**Who it is for**
- A supplier of robot kits to schools needs a two-jaw gripper for its small robot arm and robot car.
- Pupils build it, crash it, mend it and pass it to the next class. They should be able to watch the drive at work.

**What it must do**
- Pick up and hold 20 g for minutes at a time. Surfaces are dry wood, card or plastic, with a friction of 0.4.
- Take cards from 1 mm, blocks to 20 mm and upright cylinders of 30 to 50 mm.
- Open to at least 140 mm between the tips, because pupils steer badly.
- Close from fully open within 0.5 s, both fingers moving equally.
- Bear a 0.5 N pull on a finger when a part snags.

**Limits**
- Shut: 120 x 90 x 55 mm at most, without the lead.
- Mass: 90 g at most.
- Dry classrooms.
- Built and mended with small screwdrivers and a small adjustable spanner, without glue.

**What it fits**
- The robot's bracket: a lip 10 mm deep with seven M4 holes at 9.2 mm pitch along its middle.
- One hobby servo header: three 0.64 mm pins at 2.54 mm pitch, 5 V (4.8 to 6 V), a 50 Hz pulse, 0.4 A lasting and 1 A for seconds.

**Cost and making**
- 1,000 a year.
- Parts for €9 a gripper or less, and no more than €1,000 spent on tooling.
- The maker is a small model and prototype shop with printers, a router, a small mill and lathe, a laser cutter and a sheet bender. It buys from moulders, foundries, fastener wholesalers and hobby importers.

---

**How hard it has to squeeze**

A 20 g part weighs 0.196 N. Two faces at a friction of 0.4 must each press with 0.196 / (2 x 0.4) = 0.245 N. That is little, but the fingers are long, so the torque matters more than the force. I settle the reach first.

The opening of 140 mm decides the layout. Jaws sliding on a straight guide would each travel 70 mm, so the guide would be 140 mm wide, and the shut gripper may only be 90. Parallel linkages would keep the faces square to the part, but each jaw would need two links and four pivots, all of which cost money and add play. I let each jaw swing about one pivot. The faces then lean as the jaws open, which I accept for blocks of 20 mm.

With pivots 33.5 mm apart and 62.5 degrees of swing, a 60 mm jaw opens to 125 mm, which fails. A 70 mm jaw gives 142 mm, with nothing in hand. I take 80 mm, which gives 160 mm.

The tip then presses 80 mm ahead of its pivot. Holding 20 g there asks 2 x 0.245 x 0.080 = 0.039 N m. A 9 g micro servo stalls at 0.147 N m and 1 A. I allow a third of that for a lasting hold: 0.05 N m at about 0.35 A, which the header can supply. A standard servo of about 40 g would be cooler and stronger, but it would bring an estimated 75 g up to 106 g.

**One servo, two jaws**

There is one header, so one servo turns one jaw and gear teeth round the jaw roots turn the other. Both gears have 16 teeth of module 2, shifted outward to run at 33.5 mm. A mirrored pair would always put tooth against tooth, so the follower's teeth are half a pitch on. That costs a second plate shape.

If only the follower meets an obstacle, the whole stall torque crosses the teeth: 0.147 / 0.01675 = 8.8 N. One 2 mm tooth, 3.7 mm thick at its foot and loaded at its tip, sees about 7 MPa. There are two pairs of gears, at the top and the bottom of the jaws.

The servo's two-arm horn is screwed under the driven top plate with two screws 21 mm apart, which carry 0.147 / 0.021 = 7 N each. They leave 2 mm of plate to the gear's root circle.

**Flat plates and stock spacers**

Moulded jaws would be tougher, but the tools would break the tooling limit. Printing would take hours for each gripper and hide the gears. I choose 2 mm clear polycarbonate, milled on the router, which needs no tooling and shows the drive. Acrylic could be laser-cut for less, but where an arm leaves its gear, 65 mm from the tip, it would reach 42 MPa, 60% of its strength, at 42 x 21.3 / 65 = 14 N. A sudden knock needs less, and broken acrylic can cut the pupils who crash and mend the gripper. Polycarbonate bends where acrylic snaps. It scorches under the laser, so it has to be milled, against the €9.

A 1 mm cutter reaches every corner except those where the arms leave the gears. Their radius is 0.3 mm, so a 0.6 mm cutter finishes them. Every shape is a flat outline, milled from one side, so height comes from bought brass M3 spacers. Each jaw is four plates on two columns, 42 mm high. All ten plates come from one sheet thickness.

The servo sets the spacer lengths. Its tabs bolt under the upper base plate. From there to the top of the horn is 29.9 - 18.4 - 2.5 + 4 = 13 mm, which is one plate and an 11 mm spacer. Below, the case hangs 18.4 mm down, and a nut 2.4 mm high must fit under it. A 20 mm post would leave 1.6 mm, so the posts are 22 mm.

The two inner plates of each jaw start 28.5 mm from the pivot. One of them runs level with the upper base plate, whose corner reaches 27.2 mm from the driven pivot.

The last 20 mm of each jaw is a flat face with six notches. Behind it the finger bows outward. A cylinder of 30 to 50 mm touches both the straight arm, which pushes it forward, and the bow, which pushes it back, so it settles between them.

**Pivots that can be tightened**

A screw turning in polycarbonate would wear the hole and work loose. Each pivot screw therefore clamps a 4 mm brass sleeve, and the plate swings on that in a 4.2 mm hole. At the top of the driven jaw the servo's own bearing does this work.

Extruded sheet varies from 1.8 to 2.2 mm. Between the follower's end plates I count two sheets in the jaw and two in the base, so its end play stays at 0.5 mm whatever the sheet. The driven jaw takes its height from the horn alone, and its bottom plate floats on a longer sleeve, 0.5 mm up and 1.5 mm down. That plate runs under the lower base plate, so the horn cannot lift off its 2.5 mm of spline and needs no centre screw.

A pull of 0.5 N across the plates at the tip, carried by one arm alone, gives 0.5 x 48 / 3.2 = 7.5 MPa at the inner column hole.

**Putting it together**

The servo goes up through its window and is bolted, then the posts follow. Each jaw is built upside down from its top plate, so that every further plate drops over two studs. With the servo powered at its shut angle, the driven jaw is pressed onto the spline. The follower goes down face to face with it, which times the teeth. The lower base plate and the two bottom jaw plates follow from below, and four nuts close the columns. A broken plate comes out the same way.

M3 threads get 0.08 N m. That clamps with 0.08 / (0.2 x 0.003) = 133 N on 9.3 mm² of polycarbonate, or 14 MPa. Threadlocker would craze the sheet, so the columns are retightened after running in.

The lead leaves the fixed servo and crosses no joint. The M4 row lies 12 mm behind the lower base plate, so its screws can be reached from below.

**Check against the brief**

- Payload of 20 g: met on torque, for a part gripped at its middle; the servo's heat over minutes is to be tested. It asks 0.039 N m at the tip, or 0.042 with a 20 mm block on leaning faces, against 0.05. At a friction of 0.3 it would ask 0.052 and fail.
- Cards and blocks: met on size. Parallel faces stand 0.4 mm apart, and the tips meet 0.14 degrees further on. On a 20 mm block each face leans by up to 9 degrees, a slope of 0.16, so a friction of 0.4 keeps it from sliding out. For cards the servo is sent 2 degrees, or 2.8 mm, past parallel; slack in the teeth and pivots takes part of that, so their grip is to be tested and the angle raised if weak.
- Cylinders: met by geometry, with the jaws about 3 to 18 degrees open.
- Opening: met, 160 mm against 140.
- Closing time: met, 62.5 / 200 = 0.31 s against 0.5.
- Equal movement: met, with slack. Tooth backlash of 0.3 mm lets the follower's tip move 1.4 mm, and play at the pivots adds to it.
- Pull of 0.5 N: met, 7.5 MPa against about 60.
- Shut size: met, 107 x 78.2 x 49.8 mm against 120 x 90 x 55.
- Mass: 75 g by estimate, 65 to 85; to be weighed.
- Bracket and header: met, by seven 4.5 mm holes at 9.2 mm and a three-way 2.54 mm socket. The robot's program must limit the squeeze to hold at 0.35 A, under the lasting 0.4. Stall at 1 A is for seconds only.
- Tools and a visible drive: met. The nut under the servo sits in a gap of 3.6 mm, so the underside comes off before an adjustable spanner can tighten it.
- Cost: not costed. Stock spacers and a single hobby servo serve the €9, and nothing needs a mould, but milled polycarbonate will cost more than laser-cut acrylic. Router hours for 10,000 plates a year have yet to be worked out.

The weak spots are still open. The horn holds only the top arm of the driven jaw. Where that arm leaves the gear, 65 mm from the tip, 36 MPa, 60% of polycarbonate's yield strength, is reached at 36 x 21.3 / 65 = 12 N in its plane, and a sudden knock needs less, so a crash can leave it bent or strip the servo's gears. The 0.3 mm corner weakens it further; the idle tooth gaps beside the arm must be filled for a larger radius. All ten plates must come from one sheet, or the follower can bind, so spares must match in thickness, and the milling has to be costed against the €9. The rounded teeth have a contact ratio of only about one; their 0.5 mm rounding must shrink if pivot play breaks contact. Nothing stops the jaws opening too far except the robot's program; some 10 degrees beyond full opening the driven arm meets a screw head, so the base needs a stop. There is no brake, so the part drops when power goes. The buyer has yet to say whether that, and a new servo after a crash, will do.

design.py (build123d, millimetres) builds the pieces and their assembly, and ends with product, the parts list, where each made piece names the folder of its shop programs. Its other words: bodies: what moves as one, the first standing still; joins: how the copies of a body hold; joints: a tree, each at 0 in the pose drawn; stops: copies that meet at the end of a range; couples: gears, screws, belts and cables; cables: drawn only; order: each copy with the way it comes from, and how far; show: about six seconds of the product at work; stands: false if it is held, hung or bolted down; mounted: what a wall, door or bench holds; part_of: the larger machine; yearly: how many are made in a year; spec: the ratings, loads, sizes and flows of such a product; drives: what moves each axis; tools: tool points with their payload.

FILE: design.py
"""Two-jaw gripper in clear polycarbonate, on brass standoffs, driven by one 9 g servo."""
from math import acos, atan2, cos, degrees, hypot, radians, sin, tan

from build123d import *


# ---------------------------------------------------------------- sizes
SHEET = 2                   # every plate: extruded polycarbonate, 1.8 to 2.2, milled to its outline
M3, M3_PITCH, M3_HOLE = 3, 0.5, 3.2
M2, M2_HOLE = 2, 2.2

# Jaws, measured from the pivot toward the tip
CENTRES = 33.5              # between the two pivots
PIVOT_Y = CENTRES / 2
JAW_LENGTH, KNEE, GRIP_START = 80, 40, 60
FINGER_START = 28.5         # the two inner plates of a jaw begin here
ARM_WIDTH, TIP_WIDTH, TIP_RADIUS, POCKET_RADIUS = 8, 5.8, 1.5, 38
SHUT_GAP = 0.4              # between the gripping faces when they are parallel
GRIP_FACE = PIVOT_Y - SHUT_GAP / 2
NOTCHES, NOTCH_PITCH, NOTCH_FIRST = 6, 3, 2.2
NOTCH_WIDTH, NOTCH_DEPTH, NOTCH_RADIUS = 1.6, 1, 0.6
COLUMNS = [(32, 0), (60, 9.8)]      # along the arm, and in from its centre line
SHUT_ANGLE = -round(degrees(atan2(SHUT_GAP / 2, JAW_LENGTH)), 2)    # the tips meet
SQUEEZE_ANGLE = -2          # the servo is sent this far: it takes up the play of teeth and pivots, then pinches thin work
OPEN_ANGLE = 62.5           # gives the span of 160 between the tips

# Gears: involute, shifted out to run at CENTRES
MODULE, TEETH, PRESSURE_ANGLE = 2, 16, 20
GEAR_RADIUS, ROOT_RADIUS, TOOTH_ROUND = 18.5, 13.6, 0.5
BACKLASH = 0.3
ARM_ROOT_RADIUS = 0.3       # no sharp notch where the arm leaves the gear; a 0.6 cutter finishes it

# Base plates
BASE_FRONT, BASE_LENGTH, BASE_RADIUS = -8, 66, 2
BASE_END = PIVOT_Y + 6
UPPER_WIDTH, LOWER_WIDTH = 35, 18
CORNER_Y = -PIVOT_Y - 22
MOUNT_HOLES, MOUNT_HOLE, MOUNT_PITCH = 7, 4.5, 9.2      # clearance for M4
MOUNT_FROM_REAR, MOUNT_FROM_END = 5, 4
WINDOW_PLAY = 0.2           # a side, round the servo

# Bought brass spacers: M3, hexagon, in stock lengths
HEX_FLATS, HEX_CHAMFER = 4.7, 30
SHORT_STANDOFF, LONG_STANDOFF, POST = 11, 12, 22
STUD, STUD_CHAMFER = 6, 0.4
RELIEF_WIDTH, RELIEF_DIAMETER = 1, 2.3
TAP_DRILL, DRILL_POINT, DRILL_PAST = 2.5, 118, 1.5
THREAD_DEPTH, MOUTH_CHAMFER = 6, 0.35       # the mouth is countersunk this much from the thread's core

# Pivots: a plain M3 screw clamps a stock sleeve, and the jaw plate swings on that. Below, the sleeve presses
# a washer against the lower base plate, so the same screw fastens this plate and stands fast in it.
SLEEVE, SLEEVE_BORE, SLEEVE_CHAMFER = 4, 3.1, 0.2
FOLLOWER_SLEEVE, DRIVEN_SLEEVE = 3, 4
WASHER, WASHER_THICK = 6, 0.5                           # ISO 7092
PLAY = 0.2                                              # across the sleeves
PIVOT_HOLE = SLEEVE + PLAY

# Servo: SG90 pattern; heights from its bottom
SERVO_LENGTH, SERVO_WIDTH, SERVO_HEIGHT, SERVO_EDGE = 23, 12.2, 22.6, 0.6
SERVO_MIDDLE = 5.4          # from the shaft to the middle of the case
TAB_SPAN, TAB_PITCH, TAB_TOP, TAB_THICK, TAB_SLIT = 32.4, 28, 18.4, 2.5, 1.1
TOWER, TOWER_TOP, SMALL_TOWER, SMALL_TOWER_AT = 11.8, 26.7, 5.6, 6
SEAMS, SEAM = (4.2, 15.6), 0.3
CASE_SCREW, CASE_SCREW_INSET, CASE_SCREW_SINK = 2.2, 1.7, 0.6
SPLINE, SPLINE_TEETH, SPLINE_DEPTH, SPLINE_TOP = 4.8, 21, 0.25, 29.9    # makes run from 29 to 30 high
SPLINE_LEAD_IN, SPLINE_GRIP = 0.4, 0.03     # the horn's mouth, and how tight it sits
OUTPUT_GEAR, OUTPUT_GEAR_FOOT, OUTPUT_GEAR_TOP = 9.6, 22.4, 25.4    # its teeth aren't drawn
SHAFT_HOLE, SHAFT_HOLE_DEPTH, BUSH_PLAY = 1.7, 4, 0.05
LEAD_HEIGHT, CORE, LEAD_PLAY = 4.2, 1.2, 0.2

# Horn: the two-arm one that comes with the servo
HORN_ANGLE = -60            # from +x, with the jaws shut
HORN_REACH, HORN_ROOT_WIDTH, HORN_END_WIDTH, HORN_THICK = 16, 6, 4, 1.5
HORN_HUB, HORN_HEIGHT, HORN_RECESS, HORN_RECESS_DEPTH, HORN_BORE = 7, 4, 4.6, 0.6, 2.2
HORN_SOCKET = 2.5           # how deep the spline goes in
HORN_HOLES, HORN_HOLE, HORN_PILOT = (4.5, 6.5, 8.5, 10.5, 12.5, 14.5), 1.1, 1.5
HORN_SPARE_AT, HORN_SCREW_AT = HORN_HOLES[1], HORN_HOLES[3]

# Socket on the lead: three ways at 2.54, for 0.64 square pins
SOCKET_LENGTH, SOCKET_WIDTH, SOCKET_HEIGHT, SOCKET_PITCH = 14, 7.8, 2.6, 2.54
SOCKET_WAYS, SOCKET_WAY, SOCKET_WAY_DEPTH, PIN_WAY, PIN_WAY_DEPTH = 3, 1.8, 3, 0.9, 6
SHROUD_LENGTH, SHROUD_WALL = 10.5, 0.6              # the outer shell, over the end that plugs in
SHROUD_KEY = 0.9                                    # its two lower edges are bevelled, as on a JR plug
SOCKET_AXIS = SOCKET_HEIGHT / 2 + SHROUD_WALL
SOCKET_AT, SOCKET_ANGLE = (2, 36.5, 0), 165

# Screws and nuts
SCREW_LENGTH, TAB_SCREW_LENGTH, HORN_SCREW_LENGTH = 6, 8, 7
TOP_PIVOT_LENGTH, LOWER_PIVOT_LENGTH = 8, 10
M3_HEAD, M2_HEAD = (5.6, 2.4), (4, 1.6)
HORN_HEAD = (3.6, 1.7)
HORN_FLANGE, HORN_SCREW_PITCH, HORN_SCREW_POINT = (4.8, 0.5), 0.8, 1.4
M3_NUT, M2_NUT = (5.5, 2.4), (4, 1.6)               # across flats, high

# Levels: the underside of each plate. The head of the driven jaw's pivot screw stands on the floor.
DRIVEN_SLEEVE_Z = M3_HEAD[1] + WASHER_THICK
WASHER_Z = DRIVEN_SLEEVE_Z + DRIVEN_SLEEVE
LOWER_Z = WASHER_Z + WASHER_THICK
POST_Z = LOWER_Z + SHEET
UPPER_Z = POST_Z + POST
SERVO_Z = UPPER_Z - TAB_TOP
# The follower's top plate lies on the pivot standoff and its bottom plate runs 0.5 under the washer. Two sheets count in
# the jaw and two in the base, so this end play is the same for any sheet; the sleeves keep the heads clear up to 2.5 thick.
TOP_Z = UPPER_Z + SHEET + SHORT_STANDOFF
FINGER_Z = [TOP_Z - level * (SHORT_STANDOFF + SHEET) for level in (2, 1)]
BOTTOM_Z = FINGER_Z[0] - LONG_STANDOFF - SHEET
# Only the horn sets the driven jaw's height. Its bottom plate floats on the longer sleeve, 0.5 up and 1.5 down,
# and keeps 0.2 each way with any servo and sheet within their limits.
HORN_Z = SERVO_Z + SPLINE_TOP - HORN_SOCKET + HORN_HEIGHT
SERVO_Y = -PIVOT_Y + SERVO_MIDDLE
BASE_Y = BASE_END - BASE_LENGTH / 2

FOLLOWER, DRIVEN = 1, -1    # the side of y that each jaw is on
ON_PLANE = (Align.CENTER, Align.CENTER, Align.MIN)
UNDER_PLANE = (Align.CENTER, Align.CENTER, Align.MAX)


def polar(radius, angle):
    return radius * cos(radians(angle)), radius * sin(radians(angle))


# ---------------------------------------------------------------- polycarbonate plates
def gear_sketch(first_tooth):
    """The toothed root of a jaw, with a tooth at the angle first_tooth."""
    base = MODULE * TEETH / 2 * cos(radians(PRESSURE_ANGLE))
    pitch = 360 / TEETH

    def involute(radius):
        pressure = acos(base / radius)
        return degrees(tan(pressure) - pressure)

    def half_gap(radius):
        return pitch / 4 + degrees(BACKLASH / 2 / CENTRES) + involute(radius) - involute(PIVOT_Y)

    radii = [base + (GEAR_RADIUS - base) * share for share in (0, 0.12, 0.35, 0.65, 1)]
    flank = [polar(radius, half_gap(radius)) for radius in radii]
    lean = radians(half_gap(base))
    foot = polar(ROOT_RADIUS / (1 - sin(lean)) * cos(lean), half_gap(base))
    with BuildSketch() as gap:
        with BuildLine():
            ThreePointArc((foot[0], -foot[1]), (ROOT_RADIUS, 0), foot)
            side = [Line(foot, flank[0]), ThreePointArc(*flank[:3]), ThreePointArc(*flank[2:]),
                    Line(flank[-1], (GEAR_RADIUS + MODULE, 0))]
            mirror(side, about=Plane.XZ)
        make_face()
    with BuildSketch() as gear:
        Circle(GEAR_RADIUS)
        with PolarLocations(0, TEETH, start_angle=first_tooth + pitch / 2):
            add(gap.sketch, mode=Mode.SUBTRACT)
        tip_corners = [v for v in gear.vertices() if abs(hypot(v.X, v.Y) - GEAR_RADIUS) < 0.01 and abs(v.Y) > 0.01]
        fillet(tip_corners, TOOTH_ROUND)
    return gear.sketch


def column_places(side):
    """The two columns of a jaw, from its pivot."""
    return [(-along, -side * inward) for along, inward in COLUMNS]


def finger_sketch(start, side):
    """Arm, bowed finger and notched face, from start out to the tip."""
    face, edge = -side * GRIP_FACE, side * ARM_WIDTH / 2
    with BuildSketch() as finger:
        with BuildLine():
            Polyline((-GRIP_START, face), (-JAW_LENGTH, face), (-JAW_LENGTH, face + side * TIP_WIDTH),
                     (-KNEE, edge), (-start, edge), (-start, -edge), (-KNEE, -edge))
            RadiusArc((-KNEE, -edge), (-GRIP_START, face), -side * POCKET_RADIUS)
        make_face()
        fillet(finger.vertices().group_by(Axis.X)[0].sort_by(Axis.Y, reverse=side == DRIVEN)[-1], TIP_RADIUS)
        with Locations([(NOTCH_FIRST - JAW_LENGTH + n * NOTCH_PITCH, face) for n in range(NOTCHES)]):
            RectangleRounded(NOTCH_WIDTH, 2 * NOTCH_DEPTH, NOTCH_RADIUS, mode=Mode.SUBTRACT)
        with Locations(column_places(side)):
            Circle(M3_HOLE / 2, mode=Mode.SUBTRACT)
    return finger.sketch


def arm_roots(edges):
    """The two upright edges where the sides of the arm run into the gear."""
    return [edge for edge in edges.filter_by(Axis.Z)
            if abs(abs(edge.center().Y) - ARM_WIDTH / 2) < 0.001 and -GEAR_RADIUS < edge.center().X < -ROOT_RADIUS]


def make_finger_plate():
    with BuildPart() as plate:
        extrude(finger_sketch(FINGER_START, FOLLOWER), SHEET, dir=(0, 0, 1))
    return plate.part


def make_driven_jaw_plate():
    gear, finger = gear_sketch(0), finger_sketch(0, DRIVEN)
    with BuildPart() as plate:
        extrude(gear, SHEET, dir=(0, 0, 1))
        extrude(finger, SHEET, dir=(0, 0, 1))
        fillet(arm_roots(plate.edges()), ARM_ROOT_RADIUS)
        Hole(PIVOT_HOLE / 2)
        for radius in (HORN_SPARE_AT, HORN_SCREW_AT):       # the holes of the SG90 two-arm horn
            with PolarLocations(radius, 2, start_angle=HORN_ANGLE):
                Hole(M2_HOLE / 2)
    return plate.part


def make_follower_jaw_plate():
    gear, finger = gear_sketch(180 / TEETH), finger_sketch(0, FOLLOWER)     # half a pitch on, so the jaws shut evenly
    with BuildPart() as plate:
        extrude(gear, SHEET, dir=(0, 0, 1))
        extrude(finger, SHEET, dir=(0, 0, 1))
        fillet(arm_roots(plate.edges()), ARM_ROOT_RADIUS)
        Hole(PIVOT_HOLE / 2)
    return plate.part


def make_upper_base_plate():
    with BuildPart() as plate:
        with BuildSketch():
            with Locations((BASE_FRONT + UPPER_WIDTH / 2, BASE_Y)):
                RectangleRounded(UPPER_WIDTH, BASE_LENGTH, BASE_RADIUS)
            with Locations((0, SERVO_Y)):                   # bay for an SG90 servo
                RectangleRounded(SERVO_WIDTH + 2 * WINDOW_PLAY, SERVO_LENGTH + 2 * WINDOW_PLAY, SERVO_EDGE, mode=Mode.SUBTRACT)
        extrude(amount=SHEET)
        with Locations((0, SERVO_Y)), GridLocations(0, TAB_PITCH, 1, 2):
            Hole(M2_HOLE / 2)
        with Locations((0, PIVOT_Y), (0, CORNER_Y)):
            Hole(M3_HOLE / 2)
        with Locations((BASE_FRONT + UPPER_WIDTH - MOUNT_FROM_REAR, BASE_END - BASE_LENGTH + MOUNT_FROM_END)):
            with GridLocations(0, MOUNT_PITCH, 1, MOUNT_HOLES, align=Align.MIN):
                Hole(MOUNT_HOLE / 2)
    return plate.part


def make_lower_base_plate():
    with BuildPart() as plate:
        with BuildSketch():
            with Locations((BASE_FRONT + LOWER_WIDTH / 2, BASE_Y)):
                RectangleRounded(LOWER_WIDTH, BASE_LENGTH, BASE_RADIUS)
        extrude(amount=SHEET)
        with Locations((0, CORNER_Y), (0, PIVOT_Y)):
            Hole(M3_HOLE / 2)
        with Locations((0, -PIVOT_Y)):                      # the driven jaw's lower pivot, under the servo
            Hole(M3_HOLE / 2)
    return plate.part


# ---------------------------------------------------------------- bought: standoffs, posts, sleeves
def hexagon(flats, height):
    """A hexagon on z = 0 with the corners of both ends chamfered."""
    drop = flats / 2 * tan(radians(HEX_CHAMFER))
    with BuildPart() as blank:
        with BuildSketch():
            RegularPolygon(flats / 2, 6, major_radius=False)
        extrude(amount=height)
        with BuildSketch(Plane.XZ):
            for z, way in ((0, 1), (height, -1)):
                Polygon((flats / 2, z), (flats, z), (flats, z + way * drop), align=None)
        revolve(axis=Axis.Z, mode=Mode.SUBTRACT)
    return blank.part


def half_section(*points):
    """Half of a turned shape, from (radius, z) points, to revolve about z."""
    with BuildSketch(Plane.XZ) as section:
        Polygon(*points, align=None)
    return section.sketch


def stud_section():
    """An M3 stud below z = 0, with its relief."""
    return half_section((0, 0), (0, -STUD), (M3 / 2 - STUD_CHAMFER, -STUD), (M3 / 2, STUD_CHAMFER - STUD),
                        (M3 / 2, -RELIEF_WIDTH), (RELIEF_DIAMETER / 2, -RELIEF_WIDTH), (RELIEF_DIAMETER / 2, 0))


def tapped_section(z, way):
    """A blind M3 hole from the face at z, up (way 1) or down (way -1)."""
    drilled = THREAD_DEPTH + DRILL_PAST
    point = TAP_DRILL / 2 / tan(radians(DRILL_POINT / 2))
    mouth = TAP_DRILL / 2 + MOUTH_CHAMFER
    steps = [(0, 0), (mouth, 0), (M3 / 2, mouth - M3 / 2), (M3 / 2, THREAD_DEPTH),
             (TAP_DRILL / 2, THREAD_DEPTH), (TAP_DRILL / 2, drilled), (0, drilled + point)]
    return half_section(*[(radius, z + way * deep) for radius, deep in steps])


def standoff(length):
    body = hexagon(HEX_FLATS, length)
    with BuildPart() as piece:
        add(body)
        revolve(stud_section(), Axis.Z)
        revolve(tapped_section(length, -1), Axis.Z, mode=Mode.SUBTRACT)
    return piece.part


def make_short_standoff():
    return standoff(SHORT_STANDOFF)


def make_long_standoff():
    return standoff(LONG_STANDOFF)


def make_post():
    body = hexagon(HEX_FLATS, POST)
    with BuildPart() as piece:
        add(body)
        revolve(tapped_section(POST, -1), Axis.Z, mode=Mode.SUBTRACT)
        revolve(tapped_section(0, 1), Axis.Z, mode=Mode.SUBTRACT)
    return piece.part


def sleeve(length):
    with BuildPart() as piece:
        Cylinder(SLEEVE / 2, length, align=ON_PLANE)
        chamfer(piece.edges().filter_by(GeomType.CIRCLE), SLEEVE_CHAMFER)
        Hole(SLEEVE_BORE / 2)
    return piece.part


def make_follower_sleeve():
    return sleeve(FOLLOWER_SLEEVE)


def make_driven_sleeve():
    return sleeve(DRIVEN_SLEEVE)


# ---------------------------------------------------------------- bought: servo, horn, socket
def spline_sketch(z, diameter):
    with BuildSketch(Plane.XY.offset(z)) as spline:
        Polygon(*[polar(diameter / 2 - n % 2 * SPLINE_DEPTH, n * 180 / SPLINE_TEETH) for n in range(2 * SPLINE_TEETH)], align=None)
    return spline.sketch


def make_servo_case():
    """The shaft is on the z axis and the lead leaves toward -y."""
    middle = (0, SERVO_MIDDLE)
    with BuildPart() as case:
        with BuildSketch(), Locations(middle):
            RectangleRounded(SERVO_WIDTH, SERVO_LENGTH, SERVO_EDGE)
        extrude(amount=SERVO_HEIGHT)
        fillet(case.edges().filter_by(Plane.XY), SERVO_EDGE / 2)
        with BuildSketch(*[Plane.XY.offset(z) for z in SEAMS]), Locations(middle):     # bottom cap, middle case, gear cover
            Rectangle(SERVO_WIDTH + SEAM, SERVO_LENGTH + SEAM)
            RectangleRounded(SERVO_WIDTH - SEAM, SERVO_LENGTH - SEAM, SERVO_EDGE, mode=Mode.SUBTRACT)
        extrude(amount=SEAM, mode=Mode.SUBTRACT)
        with BuildSketch(Plane.XY.offset(TAB_TOP)), Locations(middle):
            RectangleRounded(SERVO_WIDTH, TAB_SPAN, SERVO_EDGE)
            with GridLocations(0, TAB_PITCH, 1, 2):
                Circle(M2_HOLE / 2, mode=Mode.SUBTRACT)
            with GridLocations(0, TAB_SPAN, 1, 2):
                Rectangle(TAB_SLIT, TAB_SPAN - TAB_PITCH, mode=Mode.SUBTRACT)
        extrude(amount=-TAB_THICK)
        with BuildSketch(Plane.XY.offset(TAB_TOP)):
            Circle(TOWER / 2)
            with Locations((0, SMALL_TOWER_AT)):
                Circle(SMALL_TOWER / 2)
        extrude(amount=TOWER_TOP - TAB_TOP)
        fillet(case.edges().group_by(Axis.Z)[-1], SERVO_EDGE / 2)
        with Locations((0, 0, OUTPUT_GEAR_FOOT - BUSH_PLAY)):
            Cylinder(OUTPUT_GEAR / 2 + BUSH_PLAY, OUTPUT_GEAR_TOP - OUTPUT_GEAR_FOOT + 2 * BUSH_PLAY, align=ON_PLANE, mode=Mode.SUBTRACT)
            Cylinder(SPLINE / 2 + BUSH_PLAY, SPLINE_TOP, align=ON_PLANE, mode=Mode.SUBTRACT)
        with Locations(middle), GridLocations(SERVO_WIDTH - 2 * CASE_SCREW_INSET, SERVO_LENGTH - 2 * CASE_SCREW_INSET, 2, 2):
            Cylinder(CASE_SCREW / 2, CASE_SCREW_SINK, align=ON_PLANE, mode=Mode.SUBTRACT)
        with Locations((0, SERVO_MIDDLE - SERVO_LENGTH / 2, LEAD_HEIGHT)):
            Box(3 * CORE + LEAD_PLAY, 2 * CORE, CORE + LEAD_PLAY, mode=Mode.SUBTRACT)
    return case.part


def make_servo_output():
    with BuildPart() as output:
        revolve(half_section((0, OUTPUT_GEAR_FOOT), (OUTPUT_GEAR / 2, OUTPUT_GEAR_FOOT), (OUTPUT_GEAR / 2, OUTPUT_GEAR_TOP),
                             (SPLINE / 2, OUTPUT_GEAR_TOP), (SPLINE / 2, TOWER_TOP), (0, TOWER_TOP)), Axis.Z)
        extrude(spline_sketch(TOWER_TOP, SPLINE), SPLINE_TOP - TOWER_TOP)
        with Locations((0, 0, SPLINE_TOP)):
            Hole(SHAFT_HOLE / 2, SHAFT_HOLE_DEPTH)
    return output.part


def make_servo_horn():
    """Its top face is z = 0, and its arms lie along x."""
    end = HORN_REACH - HORN_END_WIDTH / 2
    with BuildPart() as horn:
        with BuildSketch():
            Polygon((end, HORN_END_WIDTH / 2), (0, HORN_ROOT_WIDTH / 2), (-end, HORN_END_WIDTH / 2),
                    (-end, -HORN_END_WIDTH / 2), (0, -HORN_ROOT_WIDTH / 2), (end, -HORN_END_WIDTH / 2), align=None)
            with PolarLocations(end, 2):
                Circle(HORN_END_WIDTH / 2)
        extrude(amount=-HORN_THICK)
        Cylinder(HORN_HUB / 2, HORN_HEIGHT, align=UNDER_PLANE)
        extrude(spline_sketch(HORN_SOCKET - HORN_HEIGHT, SPLINE - SPLINE_GRIP), -HORN_SOCKET, mode=Mode.SUBTRACT)
        with Locations((0, 0, -HORN_HEIGHT)):
            Cone(SPLINE / 2 + BUSH_PLAY, SPLINE / 2 + BUSH_PLAY - SPLINE_LEAD_IN, SPLINE_LEAD_IN, align=ON_PLANE, mode=Mode.SUBTRACT)
        CounterBoreHole(HORN_BORE / 2, HORN_RECESS / 2, HORN_RECESS_DEPTH)
        for radius in HORN_HOLES:
            with PolarLocations(radius, 2):
                Hole((HORN_PILOT if radius == HORN_SCREW_AT else HORN_HOLE) / 2)
    return horn.part


def make_socket():
    """The lead enters at x = 0 and the pins at the other end."""
    with BuildPart() as socket:
        with BuildSketch(Plane.YZ.offset(SOCKET_LENGTH)), Locations((0, SOCKET_AXIS)):
            shroud = Rectangle(SOCKET_WIDTH + 2 * SHROUD_WALL, SOCKET_HEIGHT + 2 * SHROUD_WALL)
            chamfer(shroud.vertices().group_by(Axis.Y)[0], SHROUD_KEY)
        extrude(amount=-SHROUD_LENGTH)
        with Locations((0, 0, SOCKET_AXIS)):
            Box(SOCKET_LENGTH, SOCKET_WIDTH, SOCKET_HEIGHT, align=(Align.MIN, Align.CENTER, Align.CENTER))
        with Locations((0, 0, SOCKET_AXIS)), GridLocations(0, SOCKET_PITCH, 1, SOCKET_WAYS):
            Box(2 * SOCKET_WAY_DEPTH, SOCKET_WAY, SOCKET_WAY, mode=Mode.SUBTRACT)
        with Locations((SOCKET_LENGTH, 0, SOCKET_AXIS)), GridLocations(0, SOCKET_PITCH, 1, SOCKET_WAYS):
            Box(2 * PIN_WAY_DEPTH, PIN_WAY, PIN_WAY, mode=Mode.SUBTRACT)
    return socket.part


# ---------------------------------------------------------------- bought: screws, nuts and washers
def cross_head(across, high):
    """A domed pan head on z = 0, with its cross recess."""
    rim, crown = across / 2, 0.2 * across
    with BuildPart() as head:
        with BuildSketch(Plane.XZ):
            with BuildLine():
                Polyline((crown, high), (0, high), (0, 0), (rim, 0), (rim, 0.4 * high))
                TangentArc((crown, high), (rim, 0.4 * high), tangent=(1, 0))
            make_face()
        revolve(axis=Axis.Z)
        for turn in (0, 90):
            with BuildSketch(Plane.XZ.rotated((0, 0, turn))):
                Polygon((-0.33 * across, high), (-0.1 * across, 0.3 * high), (0.1 * across, 0.3 * high), (0.33 * across, high), align=None)
            extrude(amount=0.07 * across, both=True, mode=Mode.SUBTRACT)
        with Locations((0, 0, high)):
            Cone(0.04 * across, 0.24 * across, 0.8 * high, align=UNDER_PLANE, mode=Mode.SUBTRACT)
    return head.part


def pan_screw(thread, length, head):
    top = cross_head(*head)
    with BuildPart() as screw:
        Cylinder(thread / 2, length, align=UNDER_PLANE)
        chamfer(screw.edges().sort_by(Axis.Z)[0], 0.12 * thread)
        add(top)
    return screw.part


def make_screw():
    return pan_screw(M3, SCREW_LENGTH, M3_HEAD)


def make_top_pivot_screw():
    return pan_screw(M3, TOP_PIVOT_LENGTH, M3_HEAD)


def make_lower_pivot_screw():
    return pan_screw(M3, LOWER_PIVOT_LENGTH, M3_HEAD)


def make_tab_screw():
    return pan_screw(M2, TAB_SCREW_LENGTH, M2_HEAD)


def make_horn_screw():
    top = cross_head(*HORN_HEAD)
    with BuildPart() as screw:
        revolve(half_section((0, 0), (0, -HORN_SCREW_LENGTH), (M2 / 10, -HORN_SCREW_LENGTH),
                             (M2 / 2, HORN_SCREW_POINT - HORN_SCREW_LENGTH), (M2 / 2, 0)), Axis.Z)
        Cylinder(HORN_FLANGE[0] / 2, HORN_FLANGE[1], align=ON_PLANE)
        add(top)
    return screw.part


def hex_nut(thread, flats, height):
    body = hexagon(flats, height)
    with BuildPart() as nut:
        add(body)
        Hole(thread / 2)
    return nut.part


def make_nut():
    return hex_nut(M3, *M3_NUT)


def make_tab_nut():
    return hex_nut(M2, *M2_NUT)


def make_washer():
    with BuildPart() as washer:
        Cylinder(WASHER / 2, WASHER_THICK, align=ON_PLANE)
        Hole(M3_HOLE / 2)
    return washer.part


# ---------------------------------------------------------------- places
def up(x, y, z, turn=0):
    return Location((x, y, z), (0, 0, turn))


def down(x, y, z):
    return Location((x, y, z), (180, 0, 0))


COLUMN_XY = [(x, side * PIVOT_Y + y) for side in (DRIVEN, FOLLOWER) for x, y in column_places(side)]
TAB_Y = [SERVO_Y - TAB_PITCH / 2, SERVO_Y + TAB_PITCH / 2]
HORN_SCREW_XY = [(x, y - PIVOT_Y) for x, y in (polar(HORN_SCREW_AT, HORN_ANGLE + turn) for turn in (0, 180))]

# The middle core of the flat lead, from the servo round the base: x, y, z and the ribbon's twist
LEAD_Y, LEAD_Z = SERVO_Y - SERVO_LENGTH / 2, SERVO_Z + LEAD_HEIGHT
LEAD_WAY = [(1.5, -28, LEAD_Z, 0), (7, -41, 16.5, 0), (15.5, -57, 14.5, 30), (25, -67, 12, 70), (43, -69.5, 11, 90),
            (54, -64, 11, 90), (64, -49, 11, 90), (73, -32, 11, 90), (69, -10, 9.5, 90), (51, 15, 7, 90),
            (25, 31.5, 4.5, 130), (11, 35, 2.5, 175)]


def lead_core(offset):
    """The way of one core; offset is -1, 0 or 1 across the ribbon."""
    into = Vector(*polar(1, SOCKET_ANGLE))
    mouth = Vector(SOCKET_AT) + Vector(0, 0, SOCKET_AXIS) + into.cross(Vector(0, 0, 1)) * offset * SOCKET_PITCH
    middle = [Vector(0, LEAD_Y, LEAD_Z), *[Vector(point[:3]) for point in LEAD_WAY], Vector(SOCKET_AT)]
    way = [(Vector(offset * CORE, LEAD_Y + CORE, LEAD_Z), Vector(0, -1, 0))]
    for before, here, after, (*_, twist) in zip(middle, middle[1:], middle[2:], LEAD_WAY):
        heading = ((here - before).normalized() + (after - here).normalized()).normalized()
        left = Vector(0, 0, 1).cross(heading).normalized()
        across = left * cos(radians(twist)) + heading.cross(left) * sin(radians(twist))
        way.append((here + across * offset * CORE, heading))
    way += [(mouth, into), (mouth + into * SOCKET_WAY_DEPTH, into)]
    return [["base", [round(v, 2) for v in point], [round(v, 2) for v in heading]] for point, heading in way]


if __name__ == "__main__":
    driven_plate, follower_plate, finger = make_driven_jaw_plate(), make_follower_jaw_plate(), make_finger_plate()
    short, long, screw, nut = make_short_standoff(), make_long_standoff(), make_screw(), make_nut()
    post, tab_screw, tab_nut, horn_screw = make_post(), make_tab_screw(), make_tab_nut(), make_horn_screw()
    pivot_screw, follower_sleeve, washer = make_lower_pivot_screw(), make_follower_sleeve(), make_washer()
    assembly = Compound(children=[
        up(0, 0, UPPER_Z) * make_upper_base_plate(),  # Upper base plate-1
        up(0, 0, LOWER_Z) * make_lower_base_plate(),  # Lower base plate-1
        *[up(0, y, POST_Z) * post for y in (CORNER_Y, PIVOT_Y)],  # Post
        up(0, -PIVOT_Y, SERVO_Z) * make_servo_case(),  # Servo case-1
        up(0, -PIVOT_Y, SERVO_Z, HORN_ANGLE) * make_servo_output(),  # Servo output-1
        up(0, -PIVOT_Y, HORN_Z, HORN_ANGLE) * make_servo_horn(),  # Servo horn-1
        up(*SOCKET_AT, SOCKET_ANGLE) * make_socket(),  # Lead socket-1
        *[up(0, y, UPPER_Z + SHEET) * tab_screw for y in TAB_Y],  # Tab screw
        *[down(0, y, UPPER_Z - TAB_THICK) * tab_nut for y in TAB_Y],  # Tab nut
        *[up(x, y, TOP_Z + SHEET) * horn_screw for x, y in HORN_SCREW_XY],  # Horn screw
        *[up(0, -PIVOT_Y, z) * driven_plate for z in (BOTTOM_Z, TOP_Z)],  # Driven jaw plate
        *[up(0, PIVOT_Y, z) * follower_plate for z in (BOTTOM_Z, TOP_Z)],  # Follower jaw plate
        *[down(0, -PIVOT_Y, z + SHEET) * finger for z in FINGER_Z],  # Finger plate
        *[up(0, PIVOT_Y, z) * finger for z in FINGER_Z],  # Finger plate
        *[up(x, y, BOTTOM_Z + SHEET) * long for x, y in COLUMN_XY],  # Long standoff
        *[up(x, y, z + SHEET) * short for z in FINGER_Z for x, y in COLUMN_XY],  # Short standoff
        up(0, PIVOT_Y, UPPER_Z + SHEET) * short,  # Short standoff-9
        *[down(x, y, BOTTOM_Z) * nut for x, y in COLUMN_XY],  # Nut
        up(0, -PIVOT_Y, POST_Z) * nut,  # Nut-5
        *[up(x, y, TOP_Z + SHEET) * screw for x, y in COLUMN_XY],  # Screw
        up(0, CORNER_Y, UPPER_Z + SHEET) * screw,  # Screw-5
        down(0, CORNER_Y, LOWER_Z) * screw,  # Screw-6
        up(0, PIVOT_Y, TOP_Z + FOLLOWER_SLEEVE) * make_top_pivot_screw(),  # Top pivot screw-1
        down(0, PIVOT_Y, WASHER_Z - FOLLOWER_SLEEVE) * pivot_screw,  # Lower pivot screw-1
        down(0, -PIVOT_Y, DRIVEN_SLEEVE_Z - WASHER_THICK) * pivot_screw,  # Lower pivot screw-2
        *[up(0, PIVOT_Y, z) * follower_sleeve for z in (WASHER_Z - FOLLOWER_SLEEVE, TOP_Z)],  # Follower sleeve
        up(0, -PIVOT_Y, DRIVEN_SLEEVE_Z) * make_driven_sleeve(),  # Driven sleeve-1
        *[up(0, y, WASHER_Z) * washer for y in (PIVOT_Y, -PIVOT_Y)],  # Washer
        up(0, -PIVOT_Y, DRIVEN_SLEEVE_Z - WASHER_THICK) * washer,  # Washer-3
    ])


# ---------------------------------------------------------------- product
def copies(name, *numbers):
    return [f"{name}-{n}" for n in numbers]


def m3_thread(male, start, end):
    return {"male": male, "d": M3, "pitch": M3_PITCH, "from": [0, 0, start], "to": [0, 0, end]}


def polycarbonate(folder):
    return {"folder": folder, "material": "PC", "finish": "clear"}


def brass(name, *threads):
    return {"bought": name, "material": "brass C360", "finish": "brass", "threads": list(threads)}


def bought_standoff(length):
    return brass(f"brass hexagon spacer M3 x {length} + {STUD}, male-female",
                 m3_thread(True, -STUD, -RELIEF_WIDTH), m3_thread(False, length, length - THREAD_DEPTH))


def bought_sleeve(length):
    return brass(f"plain brass spacer sleeve for M3, {SLEEVE_BORE} x {SLEEVE} x {length}")


def from_above(names, travel=15):
    return {"put": names, "from": [0, 0, 1], "travel": travel}


def from_below(names, travel=15):
    return {"put": names, "from": [0, 0, -1], "travel": travel}


SERVO = "SG90 micro servo 9 g, 4.8 to 6 V, 1.5 kgf cm"
YELLOW_ZINC = "#c9bf8a zinc steel"
STALL_TORQUE = 0.147        # N m, for seconds only: 0.9 N at each tip
RATED_TORQUE = 0.05         # N m, for as long as it holds: a third of stall, about 0.35 A
PAYLOAD = 0.02
SLIP_LOAD = 0.5
GRIP_POINT = [-(JAW_LENGTH + GRIP_START) / 2, 0, FINGER_Z[1] + SHEET / 2]

product = {
    "name": "Polycarbonate servo gripper",
    "yearly": 1000,
    "pieces": {
        "Upper base plate": polycarbonate("upper_base_plate"),
        "Lower base plate": polycarbonate("lower_base_plate"),
        "Driven jaw plate": polycarbonate("driven_jaw_plate"),
        "Follower jaw plate": polycarbonate("follower_jaw_plate"),
        "Finger plate": polycarbonate("finger_plate"),
        "Short standoff": bought_standoff(SHORT_STANDOFF),
        "Long standoff": bought_standoff(LONG_STANDOFF),
        "Post": brass(f"brass hexagon spacer M3 x {POST}, female-female",
                      m3_thread(False, POST, POST - THREAD_DEPTH), m3_thread(False, 0, THREAD_DEPTH)),
        "Follower sleeve": bought_sleeve(FOLLOWER_SLEEVE),
        "Driven sleeve": bought_sleeve(DRIVEN_SLEEVE),
        "Servo case": {"bought": SERVO, "material": "PC", "finish": "#1c3fc4 plastic", "grams": 8.6},
        "Servo output": {"bought": SERVO, "material": "acetal (POM)", "finish": "white plastic", "grams": 0.4},
        "Servo horn": {"bought": "two-arm horn for SG90, 21-tooth spline", "material": "PA6", "finish": "white plastic", "grams": 0.3},
        # The socket comes crimped to the servo's lead; its three contacts aren't drawn
        "Lead socket": {"bought": "3-way 2.54 mm servo lead socket", "material": "PA6", "finish": "black plastic", "grams": 0.4},
        "Screw": {"bought": f"ISO7045 M3x{SCREW_LENGTH}", "finish": YELLOW_ZINC},
        "Nut": {"bought": "ISO4032 M3"},
        "Top pivot screw": {"bought": f"ISO7045 M3x{TOP_PIVOT_LENGTH}", "finish": YELLOW_ZINC},
        "Lower pivot screw": {"bought": f"ISO7045 M3x{LOWER_PIVOT_LENGTH}", "finish": YELLOW_ZINC},
        "Washer": {"bought": f"small plain washer ISO 7092 for M3, {M3_HOLE} x {WASHER} x {WASHER_THICK}",
                   "material": "steel DC01", "finish": "zinc steel"},
        "Tab screw": {"bought": f"ISO7045 M2x{TAB_SCREW_LENGTH}"},
        "Tab nut": {"bought": "ISO4032 M2"},
        # These come with the servo and tap right through the horn's arms; they carry 7 N each, in shear.
        "Horn screw": {"bought": f"flanged pan head tapping screw 2 x {HORN_SCREW_LENGTH}", "material": "cold-heading steel C10C",
                       "finish": "nickel", "grams": 0.25,
                       "threads": [{"male": True, "d": M2, "pitch": -HORN_SCREW_PITCH, "from": [0, 0, 0], "to": [0, 0, -HORN_SCREW_LENGTH]}]},
    },
    "bodies": {
        "base": ["Upper base plate-1", "Lower base plate-1", "Servo case-1"],
        "driven jaw": ["Servo output-1", "Servo horn-1", *copies("Horn screw", 1, 2), *copies("Driven jaw plate", 1, 2),
                       *copies("Finger plate", 1, 2), *copies("Long standoff", 1, 2), *copies("Short standoff", 1, 2, 5, 6),
                       *copies("Nut", 1, 2), *copies("Screw", 1, 2)],
        "follower jaw": [*copies("Follower jaw plate", 1, 2), *copies("Finger plate", 3, 4), *copies("Long standoff", 3, 4),
                         *copies("Short standoff", 3, 4, 7, 8), *copies("Nut", 3, 4), *copies("Screw", 3, 4)],
    },
    # The horn has no centre screw: the jaw's bottom plate runs under the base, so it lifts 0.5 (1.6 at the limits) on 2.5 of spline.
    "joins": [["Servo horn-1", "Servo output-1", "press"]],
    "joints": [
        {"name": "grip", "type": "hinge", "on": "base", "moves": "driven jaw",
         "at": [0, -PIVOT_Y, TOP_Z], "axis": [0, 0, 1], "range": [SQUEEZE_ANGLE, OPEN_ANGLE]},
        {"name": "follower", "type": "hinge", "on": "base", "moves": "follower jaw",
         "at": [0, PIVOT_Y, TOP_Z], "axis": [0, 0, 1], "range": [-OPEN_ANGLE, -SQUEEZE_ANGLE]},
    ],
    # Only the controller limits the opening. Shutting ends on the work, or where the tips of all four pairs of plates meet;
    # the last of the range, down to SQUEEZE_ANGLE, is lost in play and in the servo's give, and makes the grip.
    "stops": [{"joint": "grip", "at": SHUT_ANGLE, "between": ["Driven jaw plate-2", "Follower jaw plate-2"]}],
    # The two bottom plates mesh as well and share the load, but one pair is named
    "couples": [{"follows": "follower", "drive": "grip", "ratio": -1, "between": ["Follower jaw plate-2", "Driven jaw plate-2"]}],
    "drives": [{"joint": "grip", "by": ["Servo case-1", "Servo output-1"], "rated": RATED_TORQUE, "peak": STALL_TORQUE, "speed": 200, "brake": False}],
    "tools": [{"on": "Finger plate-2", "at": GRIP_POINT, "payload_kg": PAYLOAD}],
    # One rail: 5 V (4.8 to 6) from the host's servo header, 0.1 to 0.5 A running and 1 A at stall, by the red core; brown is ground.
    # The servo drives in proportion to its error, so the host sends it only so far past the work that it holds with 0.35 A.
    # The orange core brings the 50 Hz pulse to the servo's own board, which reads its potentiometer and drives its motor by an H-bridge.
    # There is no brake, other sensor or stop button: the host cuts the rail. The lead stays with the base and crosses no joint.
    "cables": [{"d": CORE, "finish": finish, "through": lead_core(offset)}
               for offset, finish in ((-1, "#4a2c24 plastic"), (0, "#c8232c plastic"), (1, "#f0962e plastic"))],
    # All M3 threads are tightened to 0.08 N m (14 MPa on the polycarbonate), without threadlocker, which crazes it.
    # The jaws are built top plate first and upside down, so that each further plate drops over two studs.
    "order": [
        {"put": ["Upper base plate-1"]},
        from_below(["Servo case-1", "Servo output-1"], 20),
        from_above(copies("Tab screw", 1, 2)),
        from_below(copies("Tab nut", 1, 2), 20),
        from_below(copies("Post", 1, 2), 20),
        from_above(["Screw-5", "Short standoff-9"]),
        {"group": "driven stack", "steps": [
            {"put": ["Driven jaw plate-2"]},
            from_below(["Servo horn-1"]),
            from_above(copies("Horn screw", 1, 2)),
            from_below(copies("Short standoff", 5, 6)),
            from_above(copies("Screw", 1, 2)),
            from_below(["Finger plate-2"]),
            from_below(copies("Short standoff", 1, 2)),
            from_below(["Finger plate-1"]),
            from_below(copies("Long standoff", 1, 2))]},
        from_above(["@driven stack"], 45),      # with the servo powered, and 30 degrees of its travel left beyond shut
        {"group": "follower stack", "steps": [
            {"put": ["Follower jaw plate-2"]},
            from_below(copies("Short standoff", 7, 8)),
            from_above(copies("Screw", 3, 4)),
            from_below(["Finger plate-4"]),
            from_below(copies("Short standoff", 3, 4)),
            from_below(["Finger plate-3"]),
            from_below(copies("Long standoff", 3, 4))]},
        from_above(["@follower stack"], 45),    # face to face with the driven jaw, which times the teeth
        from_above(["Follower sleeve-2"]),
        from_above(["Top pivot screw-1"]),      # against a spanner on the standoff
        {"group": "underside", "steps": [
            {"put": ["Lower pivot screw-2"]},
            from_above(["Washer-3"]),
            from_above(["Driven sleeve-1"]),
            from_above(["Driven jaw plate-1"]),
            from_above(["Washer-2"]),
            from_above(["Lower base plate-1"]),
            from_above(["Nut-5"])]},
        from_below(["@underside"]),             # the driven jaw's two studs locate it
        from_below(["Screw-6"]),                # left a turn loose until the follower's pivot screw is in
        {"group": "follower foot", "steps": [
            {"put": ["Lower pivot screw-1"]},
            from_above(["Follower sleeve-1"]),
            from_above(["Follower jaw plate-1"]),
            from_above(["Washer-1"])]},
        from_below(["@follower foot"]),         # the follower's two studs time the lower teeth
        from_below(copies("Nut", 1, 2, 3, 4)),
        {"put": ["Lead socket-1"], "from": [0, 1, 0], "travel": 15},       # it arrives with the servo, on its lead
    ],
    "show": [
        {"move": {"grip": OPEN_ANGLE}, "seconds": 1.5},
        {"move": {"grip": 8}, "seconds": 1.3},
        {"move": {"grip": 8}, "seconds": 0.8},
        {"move": {"grip": 35}, "seconds": 1.2},
        {"move": {"grip": SHUT_ANGLE}, "seconds": 1.2},
    ],
    "stands": False,
    "mounted": ["Upper base plate-1"],
    "part_of": "small robot arm or robot car",
    "spec": {
        "grams": 75,
        "volts": 5,
        "loads": [{"joint": "grip", "newton_metres": STALL_TORQUE},
                  {"on": "Finger plate-2", "newtons": SLIP_LOAD, "way": [0, 0, -1], "at": GRIP_POINT}],
    },
}
